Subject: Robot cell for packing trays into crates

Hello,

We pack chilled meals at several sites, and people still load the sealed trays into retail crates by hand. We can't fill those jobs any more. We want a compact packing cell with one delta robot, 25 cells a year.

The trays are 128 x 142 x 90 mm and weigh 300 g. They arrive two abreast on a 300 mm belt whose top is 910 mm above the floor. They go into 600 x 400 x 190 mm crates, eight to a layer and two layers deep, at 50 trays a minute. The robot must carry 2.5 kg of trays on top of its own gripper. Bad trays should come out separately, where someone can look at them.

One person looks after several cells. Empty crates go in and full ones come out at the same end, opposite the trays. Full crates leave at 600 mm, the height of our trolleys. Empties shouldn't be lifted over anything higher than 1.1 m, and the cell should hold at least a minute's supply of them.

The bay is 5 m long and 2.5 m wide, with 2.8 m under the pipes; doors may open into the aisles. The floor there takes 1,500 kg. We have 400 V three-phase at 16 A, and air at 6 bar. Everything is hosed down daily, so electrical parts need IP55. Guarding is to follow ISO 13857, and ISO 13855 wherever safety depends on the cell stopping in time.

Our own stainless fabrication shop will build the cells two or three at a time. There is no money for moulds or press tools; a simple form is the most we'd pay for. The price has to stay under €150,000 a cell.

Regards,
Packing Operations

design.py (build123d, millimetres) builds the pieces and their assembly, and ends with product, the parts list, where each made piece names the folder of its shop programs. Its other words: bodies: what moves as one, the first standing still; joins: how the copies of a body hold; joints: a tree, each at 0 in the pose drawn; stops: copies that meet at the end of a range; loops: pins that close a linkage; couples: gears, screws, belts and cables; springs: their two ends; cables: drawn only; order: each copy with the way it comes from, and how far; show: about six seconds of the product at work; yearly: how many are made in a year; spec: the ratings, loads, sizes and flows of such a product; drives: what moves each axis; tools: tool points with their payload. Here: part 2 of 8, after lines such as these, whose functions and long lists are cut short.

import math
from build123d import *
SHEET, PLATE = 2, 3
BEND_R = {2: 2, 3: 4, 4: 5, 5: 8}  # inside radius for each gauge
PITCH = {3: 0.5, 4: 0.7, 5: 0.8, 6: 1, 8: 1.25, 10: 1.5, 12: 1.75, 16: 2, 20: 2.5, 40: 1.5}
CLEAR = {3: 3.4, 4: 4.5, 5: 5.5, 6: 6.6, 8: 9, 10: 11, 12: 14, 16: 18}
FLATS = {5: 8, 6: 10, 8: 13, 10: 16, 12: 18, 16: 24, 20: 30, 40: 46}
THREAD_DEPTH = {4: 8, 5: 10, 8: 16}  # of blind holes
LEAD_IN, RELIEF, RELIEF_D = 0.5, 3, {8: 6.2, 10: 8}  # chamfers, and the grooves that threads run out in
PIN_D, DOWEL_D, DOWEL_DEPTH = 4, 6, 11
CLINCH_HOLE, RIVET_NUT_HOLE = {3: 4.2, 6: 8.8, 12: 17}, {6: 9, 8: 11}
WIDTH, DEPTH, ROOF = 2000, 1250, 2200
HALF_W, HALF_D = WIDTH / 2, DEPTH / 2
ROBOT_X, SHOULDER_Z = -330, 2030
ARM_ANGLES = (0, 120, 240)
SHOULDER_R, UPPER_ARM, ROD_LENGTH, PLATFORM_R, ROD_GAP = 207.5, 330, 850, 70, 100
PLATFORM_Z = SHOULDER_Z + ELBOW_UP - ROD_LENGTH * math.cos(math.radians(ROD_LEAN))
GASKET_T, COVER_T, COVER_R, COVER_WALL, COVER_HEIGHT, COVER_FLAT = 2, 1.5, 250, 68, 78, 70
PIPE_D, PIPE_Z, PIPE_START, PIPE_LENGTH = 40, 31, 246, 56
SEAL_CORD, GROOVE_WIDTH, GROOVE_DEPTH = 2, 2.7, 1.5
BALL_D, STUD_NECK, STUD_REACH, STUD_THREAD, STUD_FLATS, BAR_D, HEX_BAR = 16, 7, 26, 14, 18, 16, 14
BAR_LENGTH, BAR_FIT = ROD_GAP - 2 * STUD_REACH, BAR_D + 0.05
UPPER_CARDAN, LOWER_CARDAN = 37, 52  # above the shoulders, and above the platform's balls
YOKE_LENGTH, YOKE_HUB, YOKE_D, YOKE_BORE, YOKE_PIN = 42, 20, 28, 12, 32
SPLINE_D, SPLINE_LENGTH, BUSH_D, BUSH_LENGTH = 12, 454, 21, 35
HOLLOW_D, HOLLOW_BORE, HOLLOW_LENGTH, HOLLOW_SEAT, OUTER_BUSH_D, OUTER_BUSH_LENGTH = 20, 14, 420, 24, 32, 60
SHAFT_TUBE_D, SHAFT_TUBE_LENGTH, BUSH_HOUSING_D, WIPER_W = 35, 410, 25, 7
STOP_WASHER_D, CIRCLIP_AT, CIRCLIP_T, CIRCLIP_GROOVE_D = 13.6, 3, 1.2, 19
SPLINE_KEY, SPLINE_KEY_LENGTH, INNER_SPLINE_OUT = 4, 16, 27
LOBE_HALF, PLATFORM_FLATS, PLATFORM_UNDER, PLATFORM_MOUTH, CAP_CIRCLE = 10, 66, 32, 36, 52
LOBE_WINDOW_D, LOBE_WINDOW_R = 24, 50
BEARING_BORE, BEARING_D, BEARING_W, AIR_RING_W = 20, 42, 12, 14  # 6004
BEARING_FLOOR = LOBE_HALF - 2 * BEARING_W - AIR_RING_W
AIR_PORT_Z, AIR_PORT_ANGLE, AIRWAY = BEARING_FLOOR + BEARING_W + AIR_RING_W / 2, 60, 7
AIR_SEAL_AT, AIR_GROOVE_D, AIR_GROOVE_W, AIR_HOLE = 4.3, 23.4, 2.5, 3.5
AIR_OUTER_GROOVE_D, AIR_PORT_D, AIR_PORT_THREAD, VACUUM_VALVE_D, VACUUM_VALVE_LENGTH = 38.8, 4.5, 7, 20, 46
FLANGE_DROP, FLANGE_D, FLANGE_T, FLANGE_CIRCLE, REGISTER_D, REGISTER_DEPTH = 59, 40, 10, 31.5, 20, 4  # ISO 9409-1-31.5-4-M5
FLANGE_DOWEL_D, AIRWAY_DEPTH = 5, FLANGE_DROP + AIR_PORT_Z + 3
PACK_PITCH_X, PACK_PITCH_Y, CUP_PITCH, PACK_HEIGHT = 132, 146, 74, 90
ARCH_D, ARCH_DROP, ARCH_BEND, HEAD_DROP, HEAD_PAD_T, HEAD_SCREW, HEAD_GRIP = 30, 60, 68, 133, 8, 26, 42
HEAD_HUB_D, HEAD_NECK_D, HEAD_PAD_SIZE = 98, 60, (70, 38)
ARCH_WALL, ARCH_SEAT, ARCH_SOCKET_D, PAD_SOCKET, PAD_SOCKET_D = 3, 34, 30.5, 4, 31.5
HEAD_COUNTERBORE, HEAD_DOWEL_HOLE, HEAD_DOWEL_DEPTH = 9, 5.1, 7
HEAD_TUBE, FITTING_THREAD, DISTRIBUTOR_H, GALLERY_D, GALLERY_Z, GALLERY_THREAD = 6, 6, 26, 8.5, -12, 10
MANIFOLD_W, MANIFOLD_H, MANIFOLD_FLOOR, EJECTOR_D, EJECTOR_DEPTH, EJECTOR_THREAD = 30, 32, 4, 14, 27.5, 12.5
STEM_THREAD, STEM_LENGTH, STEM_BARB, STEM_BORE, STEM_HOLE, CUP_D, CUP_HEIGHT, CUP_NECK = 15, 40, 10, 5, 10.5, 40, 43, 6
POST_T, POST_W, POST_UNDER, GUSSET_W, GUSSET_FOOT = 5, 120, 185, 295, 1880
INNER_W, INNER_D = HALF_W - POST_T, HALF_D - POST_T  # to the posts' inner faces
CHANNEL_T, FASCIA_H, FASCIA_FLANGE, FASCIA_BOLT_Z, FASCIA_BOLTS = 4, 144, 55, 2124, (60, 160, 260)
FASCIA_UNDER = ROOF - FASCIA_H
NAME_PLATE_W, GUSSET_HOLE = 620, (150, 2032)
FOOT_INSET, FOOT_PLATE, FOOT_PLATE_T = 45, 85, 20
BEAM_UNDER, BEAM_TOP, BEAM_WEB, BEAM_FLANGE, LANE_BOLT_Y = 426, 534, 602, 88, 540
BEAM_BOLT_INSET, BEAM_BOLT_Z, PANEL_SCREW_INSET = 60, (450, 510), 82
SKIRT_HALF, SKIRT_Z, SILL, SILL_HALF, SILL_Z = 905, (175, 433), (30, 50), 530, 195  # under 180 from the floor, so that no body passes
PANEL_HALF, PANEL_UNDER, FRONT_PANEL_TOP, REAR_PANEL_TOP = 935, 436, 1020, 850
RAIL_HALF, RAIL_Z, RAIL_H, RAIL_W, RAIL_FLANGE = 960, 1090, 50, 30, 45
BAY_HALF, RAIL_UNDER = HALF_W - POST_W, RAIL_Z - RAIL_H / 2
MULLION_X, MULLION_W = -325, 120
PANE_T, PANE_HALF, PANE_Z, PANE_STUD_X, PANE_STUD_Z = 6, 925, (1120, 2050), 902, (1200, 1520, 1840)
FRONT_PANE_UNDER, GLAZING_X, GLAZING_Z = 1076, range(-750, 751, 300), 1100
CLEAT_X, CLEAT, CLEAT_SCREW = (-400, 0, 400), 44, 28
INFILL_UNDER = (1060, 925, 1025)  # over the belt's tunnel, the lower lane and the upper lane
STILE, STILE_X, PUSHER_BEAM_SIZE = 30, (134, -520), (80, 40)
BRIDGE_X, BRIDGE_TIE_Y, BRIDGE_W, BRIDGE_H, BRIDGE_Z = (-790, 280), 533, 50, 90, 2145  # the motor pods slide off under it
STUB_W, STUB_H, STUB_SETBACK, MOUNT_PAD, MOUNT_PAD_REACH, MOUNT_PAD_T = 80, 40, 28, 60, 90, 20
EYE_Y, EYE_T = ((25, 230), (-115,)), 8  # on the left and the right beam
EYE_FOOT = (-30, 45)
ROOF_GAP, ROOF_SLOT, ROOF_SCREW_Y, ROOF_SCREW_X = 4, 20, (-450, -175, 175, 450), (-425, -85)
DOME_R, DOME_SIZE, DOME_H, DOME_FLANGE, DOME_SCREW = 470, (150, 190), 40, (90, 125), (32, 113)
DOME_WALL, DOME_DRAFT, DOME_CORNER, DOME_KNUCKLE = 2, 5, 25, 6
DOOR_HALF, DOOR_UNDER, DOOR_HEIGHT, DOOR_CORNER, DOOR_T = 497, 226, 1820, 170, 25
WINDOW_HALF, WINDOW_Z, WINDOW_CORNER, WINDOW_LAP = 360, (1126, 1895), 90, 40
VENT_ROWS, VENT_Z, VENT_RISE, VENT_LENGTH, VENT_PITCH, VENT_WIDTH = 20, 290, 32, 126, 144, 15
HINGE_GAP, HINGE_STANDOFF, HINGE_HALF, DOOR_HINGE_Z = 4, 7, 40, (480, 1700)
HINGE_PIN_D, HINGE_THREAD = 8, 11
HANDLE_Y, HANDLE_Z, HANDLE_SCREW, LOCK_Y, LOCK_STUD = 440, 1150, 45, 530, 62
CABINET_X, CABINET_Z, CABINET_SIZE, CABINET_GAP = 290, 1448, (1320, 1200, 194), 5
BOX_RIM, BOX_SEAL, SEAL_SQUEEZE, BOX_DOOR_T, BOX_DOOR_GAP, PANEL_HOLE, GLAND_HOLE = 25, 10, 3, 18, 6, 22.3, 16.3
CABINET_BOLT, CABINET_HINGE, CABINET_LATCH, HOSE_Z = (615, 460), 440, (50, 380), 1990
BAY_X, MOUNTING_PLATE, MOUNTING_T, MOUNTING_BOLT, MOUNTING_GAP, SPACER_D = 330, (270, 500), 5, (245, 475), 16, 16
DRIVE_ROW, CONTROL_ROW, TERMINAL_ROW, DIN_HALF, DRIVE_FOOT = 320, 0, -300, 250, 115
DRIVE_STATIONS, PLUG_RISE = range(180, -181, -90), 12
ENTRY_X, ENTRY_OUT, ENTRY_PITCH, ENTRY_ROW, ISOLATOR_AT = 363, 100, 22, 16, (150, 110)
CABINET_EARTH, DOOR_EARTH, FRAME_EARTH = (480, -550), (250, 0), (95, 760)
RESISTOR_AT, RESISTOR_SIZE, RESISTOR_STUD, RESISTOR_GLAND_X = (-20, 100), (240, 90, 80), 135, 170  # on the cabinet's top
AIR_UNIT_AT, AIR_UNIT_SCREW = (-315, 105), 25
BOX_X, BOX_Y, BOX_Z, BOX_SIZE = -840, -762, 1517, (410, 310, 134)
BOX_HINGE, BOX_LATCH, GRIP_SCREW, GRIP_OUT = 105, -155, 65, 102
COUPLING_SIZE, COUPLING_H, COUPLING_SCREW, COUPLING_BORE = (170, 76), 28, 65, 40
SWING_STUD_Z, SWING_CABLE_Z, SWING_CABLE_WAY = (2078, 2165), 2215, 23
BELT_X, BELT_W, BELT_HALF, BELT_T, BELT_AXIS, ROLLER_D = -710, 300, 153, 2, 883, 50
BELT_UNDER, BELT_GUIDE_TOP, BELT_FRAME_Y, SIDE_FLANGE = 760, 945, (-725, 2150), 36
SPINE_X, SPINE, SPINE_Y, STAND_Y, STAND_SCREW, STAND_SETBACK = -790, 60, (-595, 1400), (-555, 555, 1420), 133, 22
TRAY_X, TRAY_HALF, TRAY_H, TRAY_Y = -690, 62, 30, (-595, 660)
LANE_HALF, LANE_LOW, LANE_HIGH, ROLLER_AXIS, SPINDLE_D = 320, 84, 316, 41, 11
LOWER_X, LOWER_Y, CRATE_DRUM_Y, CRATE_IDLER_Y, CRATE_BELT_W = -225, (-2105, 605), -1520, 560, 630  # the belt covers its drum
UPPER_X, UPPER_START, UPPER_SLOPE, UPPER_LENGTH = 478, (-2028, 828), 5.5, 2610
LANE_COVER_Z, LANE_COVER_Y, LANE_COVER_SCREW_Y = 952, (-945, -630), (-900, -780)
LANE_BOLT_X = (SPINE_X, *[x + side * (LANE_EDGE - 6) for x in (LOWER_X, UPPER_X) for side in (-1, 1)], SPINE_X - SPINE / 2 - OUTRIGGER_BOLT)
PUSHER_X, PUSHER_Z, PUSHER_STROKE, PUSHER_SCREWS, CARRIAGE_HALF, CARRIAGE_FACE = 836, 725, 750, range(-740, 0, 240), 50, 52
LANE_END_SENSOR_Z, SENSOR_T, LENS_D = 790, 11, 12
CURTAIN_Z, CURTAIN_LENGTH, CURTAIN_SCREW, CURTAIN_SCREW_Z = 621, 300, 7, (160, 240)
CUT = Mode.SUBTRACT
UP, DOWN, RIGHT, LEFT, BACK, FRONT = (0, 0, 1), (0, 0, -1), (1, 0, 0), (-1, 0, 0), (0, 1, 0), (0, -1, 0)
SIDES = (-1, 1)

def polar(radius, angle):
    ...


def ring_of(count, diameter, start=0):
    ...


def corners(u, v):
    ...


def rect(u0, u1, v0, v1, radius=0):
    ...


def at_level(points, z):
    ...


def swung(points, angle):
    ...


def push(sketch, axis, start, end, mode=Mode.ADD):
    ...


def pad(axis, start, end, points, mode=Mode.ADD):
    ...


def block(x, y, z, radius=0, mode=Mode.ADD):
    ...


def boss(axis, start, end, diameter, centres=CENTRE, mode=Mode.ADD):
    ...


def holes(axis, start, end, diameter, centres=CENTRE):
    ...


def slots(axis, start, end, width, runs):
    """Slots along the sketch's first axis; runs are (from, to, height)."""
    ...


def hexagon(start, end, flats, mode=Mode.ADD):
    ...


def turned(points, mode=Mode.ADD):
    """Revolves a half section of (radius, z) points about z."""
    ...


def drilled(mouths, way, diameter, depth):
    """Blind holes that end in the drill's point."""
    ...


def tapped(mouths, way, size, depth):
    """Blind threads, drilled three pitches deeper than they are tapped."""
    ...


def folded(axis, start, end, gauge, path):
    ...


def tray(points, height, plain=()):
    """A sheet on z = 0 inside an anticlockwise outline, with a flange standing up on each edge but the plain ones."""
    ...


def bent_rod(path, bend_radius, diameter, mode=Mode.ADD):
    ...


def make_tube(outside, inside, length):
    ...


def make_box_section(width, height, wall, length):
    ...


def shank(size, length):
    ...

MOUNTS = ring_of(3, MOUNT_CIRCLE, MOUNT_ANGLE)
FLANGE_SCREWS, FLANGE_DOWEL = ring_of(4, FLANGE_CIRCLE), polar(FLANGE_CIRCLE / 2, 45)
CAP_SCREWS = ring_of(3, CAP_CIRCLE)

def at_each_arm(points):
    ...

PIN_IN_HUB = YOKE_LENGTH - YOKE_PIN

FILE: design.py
TUBE_PIN_AT, TUBE_SEAT = SHAFT_TUBE_LENGTH - YOKE_HUB + PIN_IN_HUB, WIPER_W + OUTER_BUSH_LENGTH
TUBE_KEY_AT, HOUSING_KEYS_AT = WIPER_W + OUTER_BUSH_LENGTH / 2, (BUSH_LENGTH / 2, BUSH_LENGTH + HOLLOW_SEAT / 2)
YOKE_GAP = SHOULDER_Z + UPPER_CARDAN - PLATFORM_Z - LOWER_CARDAN - 2 * YOKE_LENGTH
OUTER_SPLINE_OUT = YOKE_GAP - INNER_SPLINE_OUT - BUSH_LENGTH - HOLLOW_LENGTH
INNER_STROKE, OUTER_STROKE = SPLINE_LENGTH - BUSH_LENGTH, SHAFT_TUBE_LENGTH - YOKE_HUB - TUBE_SEAT - CIRCLIP_AT - CIRCLIP_T


def spline_keyways(sleeve_d, *stations):
    """Seats for keys that are pressed in through a sleeve's wall until they are flush."""
    with BuildSketch(mode=Mode.PRIVATE) as sketch:
        with Locations(*[(0, z) for z in stations]):
            SlotOverall(SPLINE_KEY_LENGTH, SPLINE_KEY, rotation=90)
    push(sketch.sketch, "X", sleeve_d / 2 - SPLINE_KEY, sleeve_d, CUT)


def make_shaft_tube():
    r, bore, seat, top = SHAFT_TUBE_D / 2, YOKE_D / 2, OUTER_BUSH_D / 2 - 0.01, SHAFT_TUBE_LENGTH
    with BuildPart() as tube:
        turned([(seat + LEAD_IN, 0), (r, 0), (r, top), (bore, top), (bore, TUBE_SEAT), (seat, TUBE_SEAT), (seat, LEAD_IN)])
        holes("Y", -YOKE_D, YOKE_D, PIN_D, [(0, TUBE_PIN_AT)])
        spline_keyways(SHAFT_TUBE_D, TUBE_KEY_AT)
    return tube.part


def make_spline_bush(diameter, bore, length, sleeve_d):  # a ball spline's nut; balls and tracks aren't drawn
    with BuildPart() as bush:
        boss("Z", 0, length, diameter)
        holes("Z", 0, length, bore + 0.04)
        spline_keyways(sleeve_d, length / 2)
    return bush.part


def make_hollow_spline():
    groove = HOLLOW_LENGTH - CIRCLIP_AT
    with BuildPart() as shaft:
        boss("Z", 0, HOLLOW_LENGTH, HOLLOW_D)
        chamfer(shaft.edges().filter_by(GeomType.CIRCLE), LEAD_IN)
        holes("Z", 0, HOLLOW_LENGTH, HOLLOW_BORE)
        turned(rect(CIRCLIP_GROOVE_D / 2, HOLLOW_D, groove - CIRCLIP_T, groove), CUT)
        spline_keyways(BUSH_HOUSING_D, HOLLOW_SEAT / 2)
    return shaft.part


def make_circlip():  # DIN 471
    with BuildPart() as clip:
        boss("Z", 0, CIRCLIP_T, CIRCLIP_GROOVE_D + 5.2)
        block((9, 12.8), (-4.5, 4.5), (0, CIRCLIP_T), 1)
        holes("Z", 0, CIRCLIP_T, CIRCLIP_GROOVE_D)
        block((0, HOLLOW_D), (-1, 1), (0, CIRCLIP_T), mode=CUT)
    return clip.part


def make_bush_housing():  # joins the inner spline's nut to the hollow spline
    r, nut, shaft, top = BUSH_HOUSING_D / 2, BUSH_D / 2 - 0.01, HOLLOW_D / 2 - 0.01, BUSH_LENGTH + HOLLOW_SEAT
    bores = [(shaft + LEAD_IN, top), (shaft, top - LEAD_IN), (shaft, BUSH_LENGTH), (nut, BUSH_LENGTH), (nut, LEAD_IN)]
    with BuildPart() as housing:
        turned([(nut + LEAD_IN, 0), (r, 0), (r, top), *bores])
        spline_keyways(BUSH_HOUSING_D, *HOUSING_KEYS_AT)
    return housing.part


def make_spline_shaft():  # z = 0 on the lower yoke
    with BuildPart() as shaft:
        boss("Z", 0, SPLINE_LENGTH, SPLINE_D)
        turned([*shank(YOKE_BORE - 0.02, YOKE_HUB - 1), (0, 0)])
        holes("Y", -YOKE_D, YOKE_D, PIN_D, [(0, -PIN_IN_HUB)])
        tapped([(0, 0, SPLINE_LENGTH)], DOWN, 5, THREAD_DEPTH[5])
    return shaft.part


def make_stop_washer():
    return make_tube(STOP_WASHER_D, 5.2, SHEET)


PLATFORM_STUDS = [swung([(PLATFORM_R, side * BAR_LENGTH / 2, 0), (0, -side, 0)], angle) for angle in ARM_ANGLES for side in SIDES]
PLATFORM_BOSS = [(x, y, 8) for x, y in ring_of(6, PLATFORM_FLATS / math.cos(math.pi / 6), 30)]
AIR_PORT_MOUTH, AIR_PORT_WAY = swung([(PLATFORM_FLATS / 2, 0, AIR_PORT_Z), LEFT], AIR_PORT_ANGLE)
AIR_PORT_DEPTH = (PLATFORM_FLATS - BEARING_D) / 2 + 2


def make_platform():
    half, tip = BAR_LENGTH / 2, PLATFORM_R + LOBE_HALF
    root = PLATFORM_FLATS - half * math.tan(math.pi / 3)  # where a lobe's side meets the boss's flat
    with BuildPart() as platform:
        pad("Z", -LOBE_HALF, LOBE_HALF, at_each_arm([(root, -half, 8), (tip, -half, 2), (tip, half, 2), (root, half, 8)]))
        pad("Z", -PLATFORM_UNDER, -LOBE_HALF, PLATFORM_BOSS)
        holes("Z", BEARING_FLOOR, LOBE_HALF, BEARING_D)
        chamfer(platform.faces().sort_by(Axis.Z)[-1].inner_wires()[0].edges(), LEAD_IN)
        holes("Z", -PLATFORM_UNDER, 0, PLATFORM_MOUTH)
        holes("Z", -LOBE_HALF, LOBE_HALF, LOBE_WINDOW_D, at_each_arm([(LOBE_WINDOW_R, 0)]))
        tapped(at_level(CAP_SCREWS, LOBE_HALF), DOWN, 4, THREAD_DEPTH[4])
        for mouth, way in PLATFORM_STUDS:
            tapped([mouth], way, 8, THREAD_DEPTH[8])
        tapped([AIR_PORT_MOUTH], AIR_PORT_WAY, 8, AIR_PORT_THREAD)
        drilled([AIR_PORT_MOUTH], AIR_PORT_WAY, AIR_PORT_D, AIR_PORT_DEPTH)
    return platform.part


def make_bearing_cap():
    with BuildPart() as cap:
        boss("Z", 0, PLATE, PLATFORM_FLATS + 2)
        holes("Z", 0, PLATE, PLATFORM_MOUTH)
        holes("Z", 0, PLATE, CLEAR[4], CAP_SCREWS)
    return cap.part


def make_air_ring():  # passes air from the platform into the turning shaft
    half = AIR_RING_W / 2
    with BuildPart() as ring:
        boss("Z", -half, half, BEARING_D - 0.08)
        chamfer(ring.edges().filter_by(GeomType.CIRCLE), LEAD_IN)
        holes("Z", -half, half, BEARING_BORE + 0.3)
        for z in (-AIR_SEAL_AT, 0, AIR_SEAL_AT):  # inside and outside, an air groove between two O-rings
            holes("Z", z - AIR_GROOVE_W / 2, z + AIR_GROOVE_W / 2, AIR_GROOVE_D)
            turned(rect(AIR_OUTER_GROOVE_D / 2, BEARING_D, z - AIR_GROOVE_W / 2, z + AIR_GROOVE_W / 2), CUT)
        for side in SIDES:  # relieved over the bearings' inner rings
            holes("Z", side * (half - 0.4), side * half, 30)
        holes("X", -BEARING_D, BEARING_D, AIR_HOLE)
    return ring.part


def make_tool_flange():  # z = 0 on the flange's face
    seat, stub = FLANGE_DROP + BEARING_FLOOR, FLANGE_DROP + LOBE_HALF
    journal, pin, top = BEARING_BORE / 2 + 0.005, YOKE_BORE / 2 - 0.02, stub + YOKE_HUB - 1
    with BuildPart() as shaft:
        turned([(0, 0), (FLANGE_D / 2, 0), (FLANGE_D / 2, FLANGE_T), (12, FLANGE_T), (12, seat), (0, seat)])
        turned([(0, seat), (journal, seat), (journal, stub - 1), (journal - LEAD_IN, stub - LEAD_IN), (0, stub - LEAD_IN)])
        turned([(0, seat), (pin, seat), (pin, top - LEAD_IN), (pin - LEAD_IN, top), (0, top)])
        holes("Z", 0, REGISTER_DEPTH, REGISTER_D)
        holes("Z", 0, FLANGE_T, 5, FLANGE_SCREWS)
        holes("Z", 0, FLANGE_T, FLANGE_DOWEL_D, [FLANGE_DOWEL])
        drilled([(0, 0, 0)], UP, AIRWAY, AIRWAY_DEPTH)
        holes("Y", -FLANGE_D, FLANGE_D, AIR_HOLE, [(0, FLANGE_DROP + AIR_PORT_Z)])
        holes("Y", -FLANGE_D, FLANGE_D, PIN_D, [(0, stub + PIN_IN_HUB)])
    return shaft.part


def make_air_fitting(size, tube):
    with BuildPart() as fitting:
        boss("Z", -FITTING_THREAD, 0, size)
        hexagon(0, 6, size + 3)
        boss("Z", 6, 20, tube + 5)
        holes("Z", -FITTING_THREAD, 8, 5)
        holes("Z", 8, 20, tube)
    return fitting.part


def make_vacuum_valve():  # switches the ejectors' air, and vents the head through its side
    with BuildPart() as valve:
        boss("Z", -FITTING_THREAD, 0, 8)
        boss("Z", 0, 8, 13)
        hexagon(8, 14, 17)
        boss("Z", 14, VACUUM_VALVE_LENGTH, VACUUM_VALVE_D)
        holes("Z", -FITTING_THREAD, VACUUM_VALVE_LENGTH, 5)
        holes("Z", VACUUM_VALVE_LENGTH - 8, VACUUM_VALVE_LENGTH, 8)
        holes("X", 0, VACUUM_VALVE_D, 4.5, [(0, 20)])
    return valve.part


# ---------------------------------------------------------------- vacuum head
ARCH_FEET = corners(PACK_PITCH_X, PACK_PITCH_Y / 2)
MANIFOLD_SCREWS = [(0, end * PACK_PITCH_Y / 2 + side * HEAD_SCREW) for end in SIDES for side in SIDES]
PACK_SPOTS = corners(PACK_PITCH_X / 2, PACK_PITCH_Y / 2)
CUP_SPOTS = [(x, y + side * CUP_PITCH / 2) for x, y in PACK_SPOTS for side in SIDES]
ARCH_ANGLES = [math.degrees(math.atan2(y, x)) for x, y in ARCH_FEET]
ARCH_RUN, ARCH_FALL = math.hypot(*ARCH_FEET[0]) - ARCH_SEAT, HEAD_DROP - HEAD_PAD_T + PAD_SOCKET - ARCH_DROP
ARCH_INWARD = [(*polar(-1, angle), 0) for angle in ARCH_ANGLES]
HEAD_UNDER, HEAD_PILOT = -ARCH_DROP - 20, REGISTER_DEPTH - GROOVE_DEPTH
HEAD_PAD_SCREWS = [(side * HEAD_SCREW, 0) for side in SIDES]
MANIFOLD_SIDE, MANIFOLD_END = (PACK_PITCH_X + MANIFOLD_W) / 2, (PACK_PITCH_Y + CUP_PITCH) / 2 + 21
# Each gallery's mouth, way in and depth: two inlets, the two that meet them from the far side, and one to each pair of ejectors
GALLERIES = [
    ((side * MANIFOLD_SIDE, end * PACK_PITCH_Y / 2, GALLERY_Z), (-side, 0, 0), MANIFOLD_SIDE + 1) for side in SIDES for end in SIDES
] + [
    ((side * PACK_PITCH_X / 2, end * MANIFOLD_END, GALLERY_Z), (0, -end, 0), MANIFOLD_END - (PACK_PITCH_Y - CUP_PITCH) / 2 - 5)
    for side in SIDES for end in SIDES
]
DISTRIBUTOR_PORTS = corners(5.5, 5.5)


def arch_mouths(radius):
    return [(*polar(radius, angle), -ARCH_DROP) for angle in ARCH_ANGLES]


def make_head_hub():  # z = 0 on the tool flange
    r, neck, pilot = HEAD_HUB_D / 2, HEAD_NECK_D / 2, (REGISTER_D - 0.06) / 2
    register = [(pilot, 0), (pilot, HEAD_PILOT - LEAD_IN), (pilot - LEAD_IN, HEAD_PILOT), (0, HEAD_PILOT)]
    with BuildPart() as hub:
        turned([(0, HEAD_UNDER), (r - 1, HEAD_UNDER), (r, HEAD_UNDER + 1), (r, -39, 10), (neck, -17, 10), (neck, 0), *register])
        for mouth, inward in zip(arch_mouths(r), ARCH_INWARD):
            drilled([mouth], inward, ARCH_SOCKET_D, r - ARCH_SEAT)
        holes("Z", HEAD_UNDER, HEAD_PILOT, 8 - PITCH[8])  # airway
        holes("Z", HEAD_UNDER, HEAD_UNDER + GALLERY_THREAD, 8)
        holes("Z", HEAD_UNDER, 0, CLEAR[5], FLANGE_SCREWS)
        holes("Z", HEAD_UNDER, -HEAD_GRIP, HEAD_COUNTERBORE, FLANGE_SCREWS)
        drilled(at_level([FLANGE_DOWEL], 0), DOWN, HEAD_DOWEL_HOLE, HEAD_DOWEL_DEPTH)
    return hub.part


def make_head_arch():  # from its seat in the hub, along x and down
    path = [(0, 0, 0), (ARCH_RUN, 0, 0), (ARCH_RUN, 0, -ARCH_FALL)]
    with BuildPart() as arch:
        bent_rod(path, ARCH_BEND, ARCH_D)
        bent_rod(path, ARCH_BEND, ARCH_D - 2 * ARCH_WALL, CUT)
    return arch.part


def make_head_pad():
    length, width = HEAD_PAD_SIZE
    with BuildPart() as foot:
        block((-length / 2, length / 2), (-width / 2, width / 2), (0, HEAD_PAD_T), 9)
        holes("Z", HEAD_PAD_T - PAD_SOCKET, HEAD_PAD_T, PAD_SOCKET_D)
        holes("Z", 0, HEAD_PAD_T, AIRWAY)  # vents the arch while it is welded
        holes("Z", 0, HEAD_PAD_T, 5, HEAD_PAD_SCREWS)
    return foot.part


def make_head_manifold():  # z = 0 on top; the air comes in from -x
    x, y, half, seat = PACK_PITCH_X / 2, PACK_PITCH_Y / 2, MANIFOLD_W / 2, [size / 2 for size in HEAD_PAD_SIZE]
    with BuildPart() as manifold:
        for side in SIDES:
            block((side * x - half, side * x + half), (-MANIFOLD_END, MANIFOLD_END), (-MANIFOLD_H, 0))
            block((-x, x), (side * y - 9, side * y + 9), (-MANIFOLD_H, 0))
            block((-seat[1], seat[1]), (side * y - seat[0], side * y + seat[0]), (-MANIFOLD_H, 0))
        fillet(manifold.edges().filter_by(Axis.Z), 8)
        holes("Z", -MANIFOLD_H, 0, CLEAR[5], MANIFOLD_SCREWS)
        drilled(at_level(CUP_SPOTS, 0), DOWN, EJECTOR_D, MANIFOLD_H - MANIFOLD_FLOOR)
        holes("Z", -MANIFOLD_H, 0, STEM_HOLE, CUP_SPOTS)
        mouths = manifold.edges().filter_by(GeomType.CIRCLE).filter_by(lambda e: abs(e.radius - EJECTOR_D / 2) < 0.01)
        chamfer(mouths.group_by(Axis.Z)[-1], LEAD_IN)
        for mouth, way, depth in GALLERIES:
            drilled([mouth], way, GALLERY_D, depth)
            tapped([mouth], way, 10, GALLERY_THREAD)
    return manifold.part


def make_air_distributor():
    with BuildPart() as fitting:
        boss("Z", -FITTING_THREAD, 0, 8)
        hexagon(0, 6, 13)
        block((-11, 11), (-11, 11), (6, DISTRIBUTOR_H), 5)
        holes("Z", -FITTING_THREAD, 9, 5)
        holes("Z", 9, 12, 18)
        holes("Z", 11, DISTRIBUTOR_H, HEAD_TUBE, DISTRIBUTOR_PORTS)
    return fitting.part


def make_vacuum_ejector():  # the cup's stem screws into it from below
    r, port = EJECTOR_D / 2 - 0.15, EJECTOR_THREAD - EJECTOR_DEPTH
    waist = [(r, -14), (r - 1.5, -14), (r - 1.5, -9), (r, -9)]
    with BuildPart() as ejector:
        turned([(2, port), (5, port), (5, -EJECTOR_DEPTH), (r, -EJECTOR_DEPTH), *waist, (r, 0), (10, 0), (10, 18, 3), (2, 18)])
        with Locations((0, 0, -4), (0, 0, -21)):  # O-rings, as squeezed in the bore
            Torus(EJECTOR_D / 2 - 0.6, 0.6)
        holes("X", -r, r, 1.5, [(0, -12)])  # air inlets
    return ejector.part


def make_cup_stem():
    screw = [
        (0, STEM_THREAD), (4, STEM_THREAD), (5, STEM_THREAD - 1), (5, RELIEF), (RELIEF_D[10] / 2, RELIEF), (RELIEF_D[10] / 2, 0)
    ]
    barb, end = -STEM_LENGTH - CUP_NECK, -STEM_LENGTH - STEM_BARB
    with BuildPart() as stem:
        turned([*screw, (5, 0), (5, barb), (6, barb), (6, barb - 1), (4.5, end), (0, end)])
        hexagon(-STEM_LENGTH, 0, HEX_BAR)
        holes("Z", end, STEM_THREAD, STEM_BORE)
    return stem.part


def make_suction_cup():
    r = CUP_D / 2
    folds = [(9, -12), (r - 2, -18), (11, -24), (r - 2, -30), (11, -36), (r, -CUP_HEIGHT)]
    with BuildPart() as cup:
        turned([(4.8, 0), (9, 0), *folds, *[(u - 2.5, z) for u, z in folds[::-1]], (6.5, -CUP_NECK), (4.8, -CUP_NECK)])
    return cup.part


def make_pack(wells=1):  # a film-lidded tray, z = 0 on its lid
    x, y, end = PACK_PITCH_X / 2 - 2, PACK_PITCH_Y / 2 - 2, wells * PACK_PITCH_Y / 2 - 2
    with BuildPart() as pack:
        block((-x, x), (-end, end), (-3, 0), 14)
        with BuildSketch(Plane.XY.offset(-3)):
            with GridLocations(0, PACK_PITCH_Y, 1, wells):
                RectangleRounded(2 * x - 8, 2 * y - 8, 14)
        extrude(amount=3 - PACK_HEIGHT, taper=4)
    return pack.part


# ---------------------------------------------------------------- frame
POST_STUDS = [(HALF_W - PANE_STUD_X, z) for z in PANE_STUD_Z] + [(210, 2020)]
LOCK_STUDS = [(HALF_D - LOCK_Y, HANDLE_Z + side * LOCK_STUD) for side in SIDES]


def post_holes(axis, diameter, points):
    holes(axis, 0, POST_T, diameter, [(u, z - POST_UNDER) for u, z in points])


def post_angle():
    """Origin under the outer corner; the x leg faces the cell's end, the y leg a door."""
    height, foot, under = ROOF - POST_UNDER, GUSSET_FOOT - POST_UNDER, FASCIA_UNDER - POST_UNDER
    folded("Z", 0, height, POST_T, [(0, GUSSET_W), (0, 0), (GUSSET_W, 0)])
    for axis in "XY":
        pad(axis, 0, POST_T, [(POST_W, 0), (GUSSET_W, 0), (GUSSET_W, under), (POST_W, foot)], CUT)
        post_holes(axis, CLEAR[12], [(u, FASCIA_BOLT_Z) for u in FASCIA_BOLTS])
        post_holes(axis, CLEAR[8], [GUSSET_HOLE])
    post_holes("X", CLEAR[12], [(BEAM_BOLT_INSET, z) for z in BEAM_BOLT_Z])
    post_holes("Y", 7.5, [(PANEL_SCREW_INSET, z) for z in BEAM_BOLT_Z])


def make_corner_post():
    with BuildPart() as post:
        post_angle()
        post_holes("X", 6, LOCK_STUDS)
        post_holes("Y", 6, POST_STUDS)
        post_holes("Y", 8, [(HALF_W + BOX_X, z) for z in SWING_STUD_Z])
    return post.part


def make_cabinet_post():
    with BuildPart() as post:
        post_angle()
        post_holes("X", 6, LOCK_STUDS)
        post_holes("Y", 6, [FRAME_EARTH])
        post_holes("Y", CLEAR[10], [(HALF_W - CABINET_X - CABINET_BOLT[0], CABINET_Z + side * CABINET_BOLT[1]) for side in SIDES])
    return post.part


def make_opposite_post():
    with BuildPart() as post:
        post_angle()
        post_holes("Y", 6, POST_STUDS)
        mirror(about=Plane.YZ, mode=Mode.REPLACE)
    return post.part


def make_foot_plate():  # origin on the thread
    near, far = POST_T - FOOT_INSET, FOOT_PLATE - FOOT_INSET
    with BuildPart() as plate:
        pad("Z", 0, FOOT_PLATE_T, [(near, near, 12), (far, near), (far, far, 35), (near, far)])
        holes("Z", 0, FOOT_PLATE_T, 20)
    return plate.part


def make_levelling_foot(size, height):
    with BuildPart() as foot:
        turned([(0, 0), (62, 0), (62, 5), (22, 11), (16, 24), (0, 24)])
        block((0, 112), (-36, 36), (0, 5), 14)
        holes("Z", 0, 5, CLEAR[12], [(90, 0)])
        hexagon(24, 42, size + 8)
        boss("Z", 42, height, size)
    return foot.part


def make_dome_bolt():
    with BuildPart() as bolt:
        turned([*shank(12, 25), (13.5, 0), (13.5, 2), (10, 5), (0, 5)])
        hexagon(5, 10, 17)
        turned([(0, 10), (8.4, 10), (6, 13.5, 4), (0, 14.5)])
    return bolt.part


def make_clinch_stud(size, length, sheet):  # its head is pressed flush into the sheet
    with BuildPart() as stud:
        boss("Z", -sheet, length - sheet, size)
        chamfer(stud.edges().sort_by(Axis.Z)[-1], LEAD_IN)
    return stud.part


CLINCH_NUT = {3: (1.4, 6.4, 1.5), 6: (2, 11, 4), 12: (3, 20.6, 9)}  # length of the shank, diameter and height of the body


def make_clinch_nut(size):
    (length, body, height), neck = CLINCH_NUT[size], CLINCH_HOLE[size] / 2
    with BuildPart() as nut:
        turned([(size / 2, -length), (neck, -length), (neck, 0), (body / 2, 0), (body / 2, height), (size / 2, height)])
    return nut.part


def make_flanged_cap_nut():  # M6
    with BuildPart() as nut:
        turned([(0, 0), (10, 0), (10, 1.5), (4.8, 2.5), (4.8, 13, 4), (0, 13)])
        hexagon(1.5, 8, FLATS[6])
        holes("Z", 0, 11, 6)
    return nut.part


def fascia(half):
    """A roof channel along x, z = 0 at its underside; its flanges stop short of the corners."""
    end, notch, tab = half - 16, half - FASCIA_FLANGE - 10, BEND_R[CHANNEL_T] + CHANNEL_T + 3
    folded("X", -end, end, CHANNEL_T, [(FASCIA_FLANGE, FASCIA_H), (0, FASCIA_H), (0, 0), (FASCIA_FLANGE, 0)])
    for side in SIDES:
        for z in ((0, tab), (FASCIA_H - tab, FASCIA_H)):
            block((side * notch, side * end), (0, FASCIA_FLANGE), z, mode=CUT)
    holes(
        "Y", 0, CHANNEL_T, CLINCH_HOLE[12],
        [(side * (half - u), FASCIA_BOLT_Z - FASCIA_UNDER) for side in SIDES for u in FASCIA_BOLTS]
    )


def make_end_fascia():
    with BuildPart() as channel:
        fascia(HALF_W)
        holes("Z", 0, CHANNEL_T, CLINCH_HOLE[6], [(x, PANE_T + CLEAT_SCREW) for x in CLEAT_X])
    return channel.part


def make_side_fascia():
    with BuildPart() as channel:
        fascia(HALF_D)
    return channel.part


def make_name_plate():
    with BuildPart() as plate:
        pad("Y", -SHEET, 0, rect(-NAME_PLATE_W / 2, NAME_PLATE_W / 2, 0, FASCIA_H, 3))
    return plate.part


def make_cross_beam():  # carries the conveyors; both flanges are pierced, so that it fits at either end
    half, end = (BEAM_TOP - BEAM_UNDER) / 2, INNER_W - POST_T
    with BuildPart() as beam:
        folded("X", -end, end, CHANNEL_T, [(BEAM_FLANGE, half), (0, half), (0, -half), (BEAM_FLANGE, -half)])
        holes("Z", -half, half, 10, [(x, BEAM_WEB - LANE_BOLT_Y) for x in LANE_BOLT_X])
    return beam.part


BEAM_MIDDLE = (BEAM_TOP + BEAM_UNDER) / 2


def make_beam_end_plate():
    with BuildPart() as plate:
        pad("X", 0, POST_T, rect(-46, 46, -62, 62, 5))
        holes("X", 0, POST_T, CLINCH_HOLE[12], [(0, z - BEAM_MIDDLE) for z in BEAM_BOLT_Z])
    return plate.part


def make_skirt():
    height = SKIRT_Z[1] - SKIRT_Z[0]
    with BuildPart() as skirt:
        folded("X", -SKIRT_HALF, SKIRT_HALF, SHEET, [(16, height), (0, height), (0, 26), (26, 0)])
    return skirt.part


def make_door_sill():
    return make_box_section(*SILL, SHEET, 2 * SILL_HALF)


GLAZING_SCREWS, CLEAT_SCREWS = [(x, GLAZING_Z) for x in GLAZING_X], [(x, FASCIA_UNDER - CLEAT_SCREW) for x in CLEAT_X]


def make_window_rail():
    with BuildPart() as rail:
        folded("X", -BAY_HALF, BAY_HALF, CHANNEL_T, [(0, RAIL_H), (0, 0), (RAIL_FLANGE, 0)])
        holes("Y", 0, CHANNEL_T, CLEAR[6], [(x, z - RAIL_UNDER) for x, z in GLAZING_SCREWS])
    return rail.part


def make_rear_window_rail():
    return make_box_section(RAIL_W, RAIL_H, SHEET, RAIL_HALF + MULLION_X)


PANEL_SCREWS = [(side * (HALF_W - PANEL_SCREW_INSET), z) for side in SIDES for z in BEAM_BOLT_Z]


def stepped_panel(steps):
    """A closing panel whose top edge steps from left to right: (x where a step ends, its height above the floor)."""
    starts = [-PANEL_HALF, *[x for x, _ in steps]]
    top = [(x, z - PANEL_UNDER, 4) for start, (end, z) in zip(starts, steps) for x in (start, end)]
    pad("Y", 0, PLATE, [(-PANEL_HALF, 0), (PANEL_HALF, 0), *top[::-1]])
    holes("Y", 0, PLATE, CLINCH_HOLE[6], [(x, z - PANEL_UNDER) for x, z in PANEL_SCREWS])


def make_front_panel():
    room = LANE_HALF + PLATE + 4
    steps = [(LOWER_X - room, BELT_UNDER - 4), (LOWER_X + room, BEAM_TOP - 4), (UPPER_X - room, LANE_COVER_Z)]
    with BuildPart() as panel:
        stepped_panel([*steps, (UPPER_X + room, 686), (PANEL_HALF, FRONT_PANEL_TOP)])
        slots("Y", 0, PLATE, 44, [(TRAY_X - 70, TRAY_X + 70, BEAM_TOP + 16 - PANEL_UNDER)])  # cable way
    return panel.part


def make_rear_panel():
    room, top = BELT_HALF + PLATE + 4, RAIL_UNDER - 3
    with BuildPart() as panel:
        stepped_panel(
            [(BELT_X - room, top), (BELT_X + room, BEAM_TOP - 4), (MULLION_X - MULLION_W / 2, top), (PANEL_HALF, REAR_PANEL_TOP)]
        )
        holes("Y", 0, PLATE, CLEAR[6], [(PUSHER_X + x, PUSHER_Z - PANEL_UNDER) for x in PUSHER_SCREWS])
        holes("Y", 0, PLATE, 3, sensor_holes((UPPER_X, LANE_END_SENSOR_Z - PANEL_UNDER)))
    return panel.part


REAR_STILE_UNDER = SKIRT_Z[0] + 35
CURTAIN_SCREWS = [(side * CURTAIN_SCREW, z) for side, z in zip(SIDES, CURTAIN_SCREW_Z)]
STILE_SCREWS = [(-u, CURTAIN_Z + v - BEAM_TOP) for u, v in CURTAIN_SCREWS]


def make_front_stile():  # backs the front panel between the lanes, and carries the light curtain's receiver
    tube = make_box_section(STILE, STILE, PLATE, LANE_COVER_Z - BEAM_TOP)
    with BuildPart() as stile:
        add(tube)
        holes("X", -STILE, 0, 3, STILE_SCREWS)
    return stile.part


def make_rear_stile():
    return make_box_section(STILE, STILE, SHEET, RAIL_UNDER + RAIL_H - REAR_STILE_UNDER)


def make_pusher_beam():  # z = 0 on the pusher's screws
    half, flange = PUSHER_BEAM_SIZE[0] / 2, PUSHER_BEAM_SIZE[1]
    with BuildPart() as beam:
        folded("X", STILE_X[1] + STILE / 2, BAY_HALF, PLATE, [(flange, half), (0, half), (0, -half), (flange, -half)])
        holes("Y", 0, PLATE, CLEAR[6], [(PUSHER_X + x, 0) for x in PUSHER_SCREWS])
    return beam.part


def make_rear_filler():  # closes the rear panel under the belt, round the spine and the cables
    left, right, spine, tray = 2 - BAY_HALF, STILE_X[1] - STILE / 2 - 2, SPINE_X - SPINE / 2, TRAY_X + TRAY_HALF
    low, high, tongue, frame = 20, TRAY_H + 4, BELT_HALF - SIDE_FLANGE, BELT_UNDER - 2 - BEAM_TOP
    belt = BELT_AXIS - ROLLER_D / 2 - BELT_T - 5 - BEAM_TOP
    under = [(left, 0), (spine, 0), (spine, SPINE), (TRAY_X - 35, SPINE), (TRAY_X - 35, low), (tray - 6, low), (tray - 6, high)]
    under += [(tray + 4, high), (tray + 4, low), (right, low)]
    top = [(right, frame), *[(BELT_X + side * tongue, z) for side in (1, -1) for z in (frame, belt)[::side]], (left, frame)]
    with BuildPart() as filler:
        pad("Y", 0, PLATE, [(x, z, 3) for x, z in under + top])
    return filler.part


MULLION_UNDER = REAR_PANEL_TOP - 30


def make_mullion():
    with BuildPart() as strip:
        pad("Y", 0, POST_T, rect(-MULLION_W / 2, MULLION_W / 2, 0, FASCIA_BOLT_Z - MULLION_UNDER, 5))
        holes("Y", 0, POST_T, CLEAR[10], [(0, CABINET_Z + side * CABINET_BOLT[1] - MULLION_UNDER) for side in SIDES])
        holes("Y", 0, POST_T, 6, [(REAR_PANE_EDGE - 18 - MULLION_X, z - MULLION_UNDER) for z in PANE_STUD_Z])
        holes("Y", 0, POST_T, PIPE_D + 14, [(ROBOT_X - MULLION_X, HOSE_Z - MULLION_UNDER)])
    return strip.part


BRIDGE_HALF = INNER_D - CHANNEL_T
SIDE_STUB = BRIDGE_TIE_Y - BRIDGE_W / 2 - MOUNTS[0][1] - STUB_SETBACK
END_STUB = ROBOT_X + MOUNTS[1][0] - STUB_SETBACK - BRIDGE_X[0] - BRIDGE_W / 2
BRIDGE_BEAM_NUTS = [(0, BRIDGE_HALF + y) for y in ROOF_SCREW_Y]
BRIDGE_TIE_NUTS = [(0, x - BRIDGE_X[0] - BRIDGE_W / 2) for x in ROOF_SCREW_X]

def make_bridge_beam():
    tube = make_box_section(BRIDGE_W, BRIDGE_H, CHANNEL_T, 2 * BRIDGE_HALF)
    with BuildPart() as beam:
        add(tube)
        holes("Y", -BRIDGE_H, 0, RIVET_NUT_HOLE[6], BRIDGE_BEAM_NUTS)
    return beam.part


def make_bridge_tie():
    tube = make_box_section(BRIDGE_W, BRIDGE_H, CHANNEL_T, BRIDGE_X[1] - BRIDGE_X[0] - BRIDGE_W)
    with BuildPart() as tie:
        add(tube)
        holes("Y", 0, BRIDGE_H, RIVET_NUT_HOLE[6], BRIDGE_TIE_NUTS)
    return tie.part


def make_side_stub():
    return make_box_section(STUB_W, STUB_H, PLATE, SIDE_STUB)


def make_end_stub():
    return make_box_section(STUB_W, STUB_H, PLATE, END_STUB)


def square_nut_plate(size, thickness):
    block((-size / 2, size / 2), (-size / 2, size / 2), (0, thickness), 4)
    holes("Z", 0, thickness, 16)


def make_mount_pad():
    with BuildPart() as plate:
        block((-MOUNT_PAD / 2, MOUNT_PAD_REACH), (-MOUNT_PAD / 2, MOUNT_PAD / 2), (0, MOUNT_PAD_T), 8)
        holes("Z", 0, MOUNT_PAD_T, 20)
    return plate.part


def make_lifting_eye():
    with BuildPart() as eye:
        pad("X", -EYE_T / 2, EYE_T / 2, [(EYE_FOOT[0], 0), (EYE_FOOT[1], 0), (EYE_FOOT[0], 58, 14)])
        holes("X", -EYE_T / 2, EYE_T / 2, 16, [(-12, 20)])
    return eye.part


FRONT_PANE_STUDS = [(side * (HALF_W - u), z) for side in SIDES for u, z in POST_STUDS]
REAR_PANE_EDGE = MULLION_X - MULLION_W / 2 + 32
REAR_PANE_STUDS = FRONT_PANE_STUDS[:4] + [(REAR_PANE_EDGE - 18, z) for z in PANE_STUD_Z]
FRONT_PANE_HOLES = [(x, z - FRONT_PANE_UNDER) for x, z in FRONT_PANE_STUDS + GLAZING_SCREWS]
CLEAT_HOLES = [(x, z - FRONT_PANE_UNDER) for x, z in CLEAT_SCREWS]
INFILL_HOLES = [(x, 0) for x in GLAZING_X]
REAR_PANE_HOLES = [(x + PANE_HALF, z - PANE_Z[0]) for x, z in REAR_PANE_STUDS]
PANE_HOLE, PANE_SCREW_HOLE = 12, 7.5  # oversize, for expansion
WASHER_T = 1.6


def make_pane_washer():  # ISO 7093 M6, under every screw head on polycarbonate
    return make_tube(18, 6.4, WASHER_T)


def make_front_pane():
    inner, (step, top) = BAY_HALF - 6, [z - FRONT_PANE_UNDER for z in PANE_Z]  # the lower corners clear the rail's welds
    half = [(inner, 0, 6), (inner, step, 6), (PANE_HALF, step, 10), (PANE_HALF, top, 10)]
    with BuildPart() as pane:
        pad("Z", 0, PANE_T, half + [(-x, z, r) for x, z, r in half[::-1]])
        holes("Z", 0, PANE_T, PANE_HOLE, FRONT_PANE_HOLES)
        holes("Z", 0, PANE_T, PANE_SCREW_HOLE, CLEAT_HOLES)
    return pane.part


def make_infill_pane():  # closes the front between the rail and the lanes; y = 0 on its screws
    ends = [2 - BAY_HALF, BELT_X + BELT_HALF + 9, UPPER_X - LANE_HALF - 7, BAY_HALF - 2]
    under = [(x, z - GLAZING_Z, 6) for start, end, z in zip(ends, ends[1:], INFILL_UNDER) for x in (start, end)]
    top = RAIL_UNDER + RAIL_H - GLAZING_Z
    with BuildPart() as pane:
        pad("Z", 0, PANE_T, [*under, (ends[-1], top, 6), (ends[0], top, 6)])
        holes("Z", 0, PANE_T, PANE_SCREW_HOLE, INFILL_HOLES)
    return pane.part


def make_pane_cleat():  # ties the front pane's top edge to the fascia
    with BuildPart() as cleat:
        folded("X", -CLEAT / 2, CLEAT / 2, PLATE, [(CLEAT, 0), (0, 0), (0, -CLEAT)])
        holes("Z", -PLATE, 0, 7.5, [(0, CLEAT_SCREW)])
        holes("Y", 0, PLATE, CLINCH_HOLE[6], [(0, -CLEAT_SCREW)])
    return cleat.part


def make_rear_pane():
    with BuildPart() as pane:
        pad("Z", 0, PANE_T, rect(0, REAR_PANE_EDGE - 2 + PANE_HALF, 0, PANE_Z[1] - PANE_Z[0], 10))
        holes("Z", 0, PANE_T, PANE_HOLE, REAR_PANE_HOLES)
    return pane.part


ROOF_SCREWS = [(x, y) for x in BRIDGE_X for y in ROOF_SCREW_Y] + [(x, side * BRIDGE_TIE_Y) for side in SIDES for x in ROOF_SCREW_X]
DOME_SCREWS = corners(*DOME_SCREW)


def under_dome(points, angle):
    return [(ROBOT_X + x, y, *rest) for x, y, *rest in swung([(DOME_R + u, *rest) for u, *rest in points], angle)]


ROOF_HOLES = ROOF_SCREWS + [hole for angle in ARM_ANGLES for hole in under_dome(DOME_SCREWS, angle)]


def make_roof_pane():  # the bay beyond the right beam is open, and over 500 from the nearest elbow at the guard's edge
    half, slot, (u, v) = INNER_D - FASCIA_FLANGE - ROOF_GAP, ROOF_SLOT / 2, [size / 2 for size in DOME_SIZE]
    left, right = FASCIA_FLANGE + ROOF_GAP - INNER_W, BRIDGE_X[1] + BRIDGE_W / 2
    cable_way = [(BOX_X + side * slot, y - half, 6) for side in SIDES for y in (0, 56)[::-side]]
    with BuildPart() as pane:
        pad("Z", 0, PANE_T, [(left, -half, 10), *cable_way, (right, -half, 10), (right, half, 10), (left, half, 10)])
        holes("Z", 0, PANE_T, 2 * (COVER_R + ROOF_GAP), [(ROBOT_X, 0)])
        for angle in ARM_ANGLES:
            pad("Z", 0, PANE_T, under_dome(rect(-u, u, -v, v, DOME_CORNER), angle), CUT)
        for x, stations in zip(BRIDGE_X, EYE_Y):
            for y in stations:
                block((x - slot, x + slot), (y + EYE_FOOT[0] - PANE_T, y + EYE_FOOT[1] + PANE_T), (0, PANE_T), 6, CUT)
        holes("Z", 0, PANE_T, PANE_SCREW_HOLE, ROOF_HOLES)
    return pane.part


def dome_form(wall):
    """The inside of an elbow dome on a base plate, grown by wall."""
    x, y = DOME_FLANGE
    with BuildPart(mode=Mode.PRIVATE) as form:
        with BuildSketch():
            RectangleRounded(*[size + 2 * wall for size in DOME_SIZE], DOME_CORNER + wall)
        extrude(amount=DOME_H + wall, taper=DOME_DRAFT)
        fillet(form.edges().group_by(Axis.Z)[-1], DOME_KNUCKLE + wall)
        block((-x, x), (-y, y), (-PANE_T, wall))
        flange = form.faces().filter_by(Axis.Z).sort_by(Axis.Z)[1]
        fillet(flange.inner_wires()[0].edges(), DOME_KNUCKLE - wall)
    return form.part


def make_elbow_dome():  # x outward from the robot's axis
    outside, inside = dome_form(DOME_WALL), dome_form(0)
    with BuildPart() as dome:
        add(outside)
        add(inside, mode=CUT)
        holes("Z", 0, DOME_WALL, PANE_SCREW_HOLE, DOME_SCREWS)
    return dome.part


# ---------------------------------------------------------------- guard doors
WINDOW_MIDDLE, WINDOW_RISE = sum(WINDOW_Z) / 2 - DOOR_UNDER, (WINDOW_Z[1] - WINDOW_Z[0]) / 2
DOOR_STUDS = corners(WINDOW_HALF + WINDOW_LAP / 2, WINDOW_RISE - WINDOW_CORNER) + [
    (0, side * (WINDOW_RISE + WINDOW_LAP / 2)) for side in SIDES
]
HANDLE_SCREWS = [(0, side * HANDLE_SCREW) for side in SIDES]


def octagon(half, rise, cut, middle=0):
    quarter = [(half, rise - cut), (half - cut, rise)]
    upper = quarter + [(-u, v) for u, v in quarter[::-1]]
    return [(side * u, middle + side * v, 20) for side in (1, -1) for u, v in upper]


def staggered(start, end, first_row, rows):
    """Rows of vent slots, every other row half a pitch along, cut short at the field's edges."""
    runs = []
    for row in range(rows):
        for left in range(start - row % 2 * VENT_PITCH // 2, end, VENT_PITCH):
            a, b = max(left, start), min(left + VENT_LENGTH, end)
            if b - a > 2 * VENT_WIDTH:
                runs.append((a, b, first_row + row * VENT_RISE))
    return runs


def make_guard_door():  # y up, z inward, hinges on the +x edge
    w, h, c = DOOR_HALF, DOOR_HEIGHT, DOOR_CORNER
    with BuildPart() as door:
        tray([(-w, 0), (w, 0), (w, h - c), (w - c, h), (c - w, h), (-w, h - c)], DOOR_T)
        pad("Z", 0, SHEET, octagon(WINDOW_HALF, WINDOW_RISE, WINDOW_CORNER, WINDOW_MIDDLE), CUT)
        holes("Z", 0, SHEET, CLEAR[6], [(-HANDLE_Y, HANDLE_Z - DOOR_UNDER + v) for _, v in HANDLE_SCREWS])
        holes("Z", 0, SHEET, 6, [(u, WINDOW_MIDDLE + v) for u, v in DOOR_STUDS])
        slots("Z", 0, SHEET, VENT_WIDTH, staggered(-WINDOW_HALF, WINDOW_HALF, VENT_Z - DOOR_UNDER, VENT_ROWS))
    return door.part


def make_door_pane():
    with BuildPart() as pane:
        pad("Z", 0, PANE_T, octagon(WINDOW_HALF + WINDOW_LAP, WINDOW_RISE + WINDOW_LAP, WINDOW_CORNER))
        holes("Z", 0, PANE_T, PANE_HOLE, DOOR_STUDS)
    return pane.part


def hinge_leaf(side):
    """A knuckle on the y axis and its leaf, which lies on z = -HINGE_STANDOFF."""
    boss("Y", 0, side * HINGE_HALF, 2 * HINGE_STANDOFF - 1)
    block((side * HINGE_GAP, side * 17), (0, side * HINGE_HALF), (-HINGE_STANDOFF, PLATE - HINGE_STANDOFF))


def make_fixed_hinge_leaf():
    with BuildPart() as leaf:
        hinge_leaf(1)
        holes("Y", 0, HINGE_THREAD + 3, 6)
    return leaf.part


def make_hinge_pin():  # z = 0 on its shoulder
    head = HINGE_HALF + 0.5
    with BuildPart() as pin:
        turned([*shank(6, HINGE_THREAD), (HINGE_PIN_D / 2, 0), (HINGE_PIN_D / 2, head), (6, head), (6, head + 4), (0, head + 4)])
        hexagon(head + 1, head + 4, 4, CUT)
    return pin.part


def make_moving_hinge_leaf():
    with BuildPart() as leaf:
        hinge_leaf(-1)
        holes("Y", -HINGE_HALF, 0, HINGE_PIN_D + 0.2)
    return leaf.part


def make_door_handle():
    with BuildPart() as handle:
        pad("X", -34, 34, [(-68, 0), (68, 0), (68, 48, 4), (56, 48, 4), (32, 20, 30), (-32, 20, 30), (-56, 48, 4), (-68, 48, 4)])
        block((-34, 20), (-30, 30), (0, 13), mode=CUT)
        holes("Z", 0, 14, 6, HANDLE_SCREWS)
    return handle.part


def make_lock_target():
    with BuildPart() as target:
        block((-20, 20), (-56, 56), (0, 8), 5)
        boss("Z", 8, DOOR_T + 2 - SHEET, 38)
        holes("Z", 0, 8, CLEAR[6], HANDLE_SCREWS)
    return target.part


def make_guard_lock():  # z inward from the post; its magnet reaches behind the door
    reach, face = LOCK_Y - HANDLE_Y + 24, DOOR_T + 2 - POST_T
    with BuildPart() as lock:
        block((-20, 20), (-LOCK_STUD - 14, LOCK_STUD + 14), (0, PANE_T), 6)
        pad("Y", -42, 42, [(-20, 0), (20, 0), (20, face), (reach, face), (reach, face + 30, 5), (-20, face + 30, 5)])
        holes("Z", 0, PANE_T, 7.5, [(0, side * LOCK_STUD) for side in SIDES])
    return lock.part


# ---------------------------------------------------------------- cabinet and operator box; y up, z out from the back wall
CABINET_HALF, CABINET_RISE, CABINET_DEEP = CABINET_SIZE[0] / 2, CABINET_SIZE[1] / 2, CABINET_SIZE[2]
BOX_HALF, BOX_RISE, BOX_DEEP = BOX_SIZE[0] / 2, BOX_SIZE[1] / 2, BOX_SIZE[2]
DOOR_FACE = SHEET + BOX_DOOR_GAP + BOX_DOOR_T  # from a box's open edge to the outside of its door
HOSE_AT = (CABINET_X - ROBOT_X, HOSE_Z - CABINET_Z)
ENTRY_HALF = ENTRY_ROW * ENTRY_PITCH / 2
ENTRY_SCREWS = corners(ENTRY_HALF + 12, 26)
ENTRY_HOLES = [((k + 0.5) * ENTRY_PITCH - ENTRY_HALF, side * 12) for side in SIDES for k in range(ENTRY_ROW)]
DIN_SCREWS = [(x, 0) for x in (15 - DIN_HALF, DIN_HALF - 15)]
AIR_UNIT_SCREWS = [(side * AIR_UNIT_SCREW, 0) for side in SIDES]
COUPLING_SCREWS = [(side * COUPLING_SCREW, 0) for side in SIDES]
GRIP_SCREWS = [(0, side * GRIP_SCREW) for side in SIDES]
RESISTOR_STUDS, RESISTOR_GLAND = [(side * RESISTOR_STUD, 0) for side in SIDES], (RESISTOR_GLAND_X, RESISTOR_AT[1])
WALL_UNITS = {  # width, height, depth, places
    "Servo drive": (65, 180, 165, [BAY_X + x for x in DRIVE_STATIONS[:4]]),
    "Inverter": (72, 128, 130, [-BAY_X - x for x in DRIVE_STATIONS[:4]]),
    "Mains filter": (60, 200, 110, [BAY_X + DRIVE_STATIONS[4]]),
}
WALL_SCREWS = [(x, DRIVE_ROW + side * DRIVE_FOOT) for x in DRIVE_STATIONS for side in SIDES]
RAIL_UNITS = {
    "Drive breaker": (54, 85, 72, [460]),
    "Supply breaker": (54, 85, 72, [400]),
    "Contactor": (45, 85, 90, (320, 265)),
    "Power supply": (60, 125, 120, [190]),
    "Fuse module": (36, 90, 75, [125]),
    "Safety controller": (70, 100, 75, [-150]),
    "Machine controller": (150, 100, 90, [-290]),
    "Remote IO": (130, 100, 72, [-460]),
    "Terminal strip": (420, 55, 45, [BAY_X, -BAY_X]),
}


def screen_screws(size):
    return corners(size[0] / 2 - 9, size[1] / 2 - 9)


def screen_opening(axis, start, end, size, u, v):
    pad(axis, start, end, rect(u - size[0] / 2 + 18, u + size[0] / 2 - 18, v - size[1] / 2 + 18, v + size[1] / 2 - 18, 3), CUT)
    holes(axis, start, end, CLEAR[4], [(u + a, v + b) for a, b in screen_screws(size)])


def flat_frame(half, rise, width, thickness):
    block((-half, half), (-rise, rise), (0, thickness), 2)
    block((width - half, half - width), (width - rise, rise - width), (0, thickness), 4, CUT)
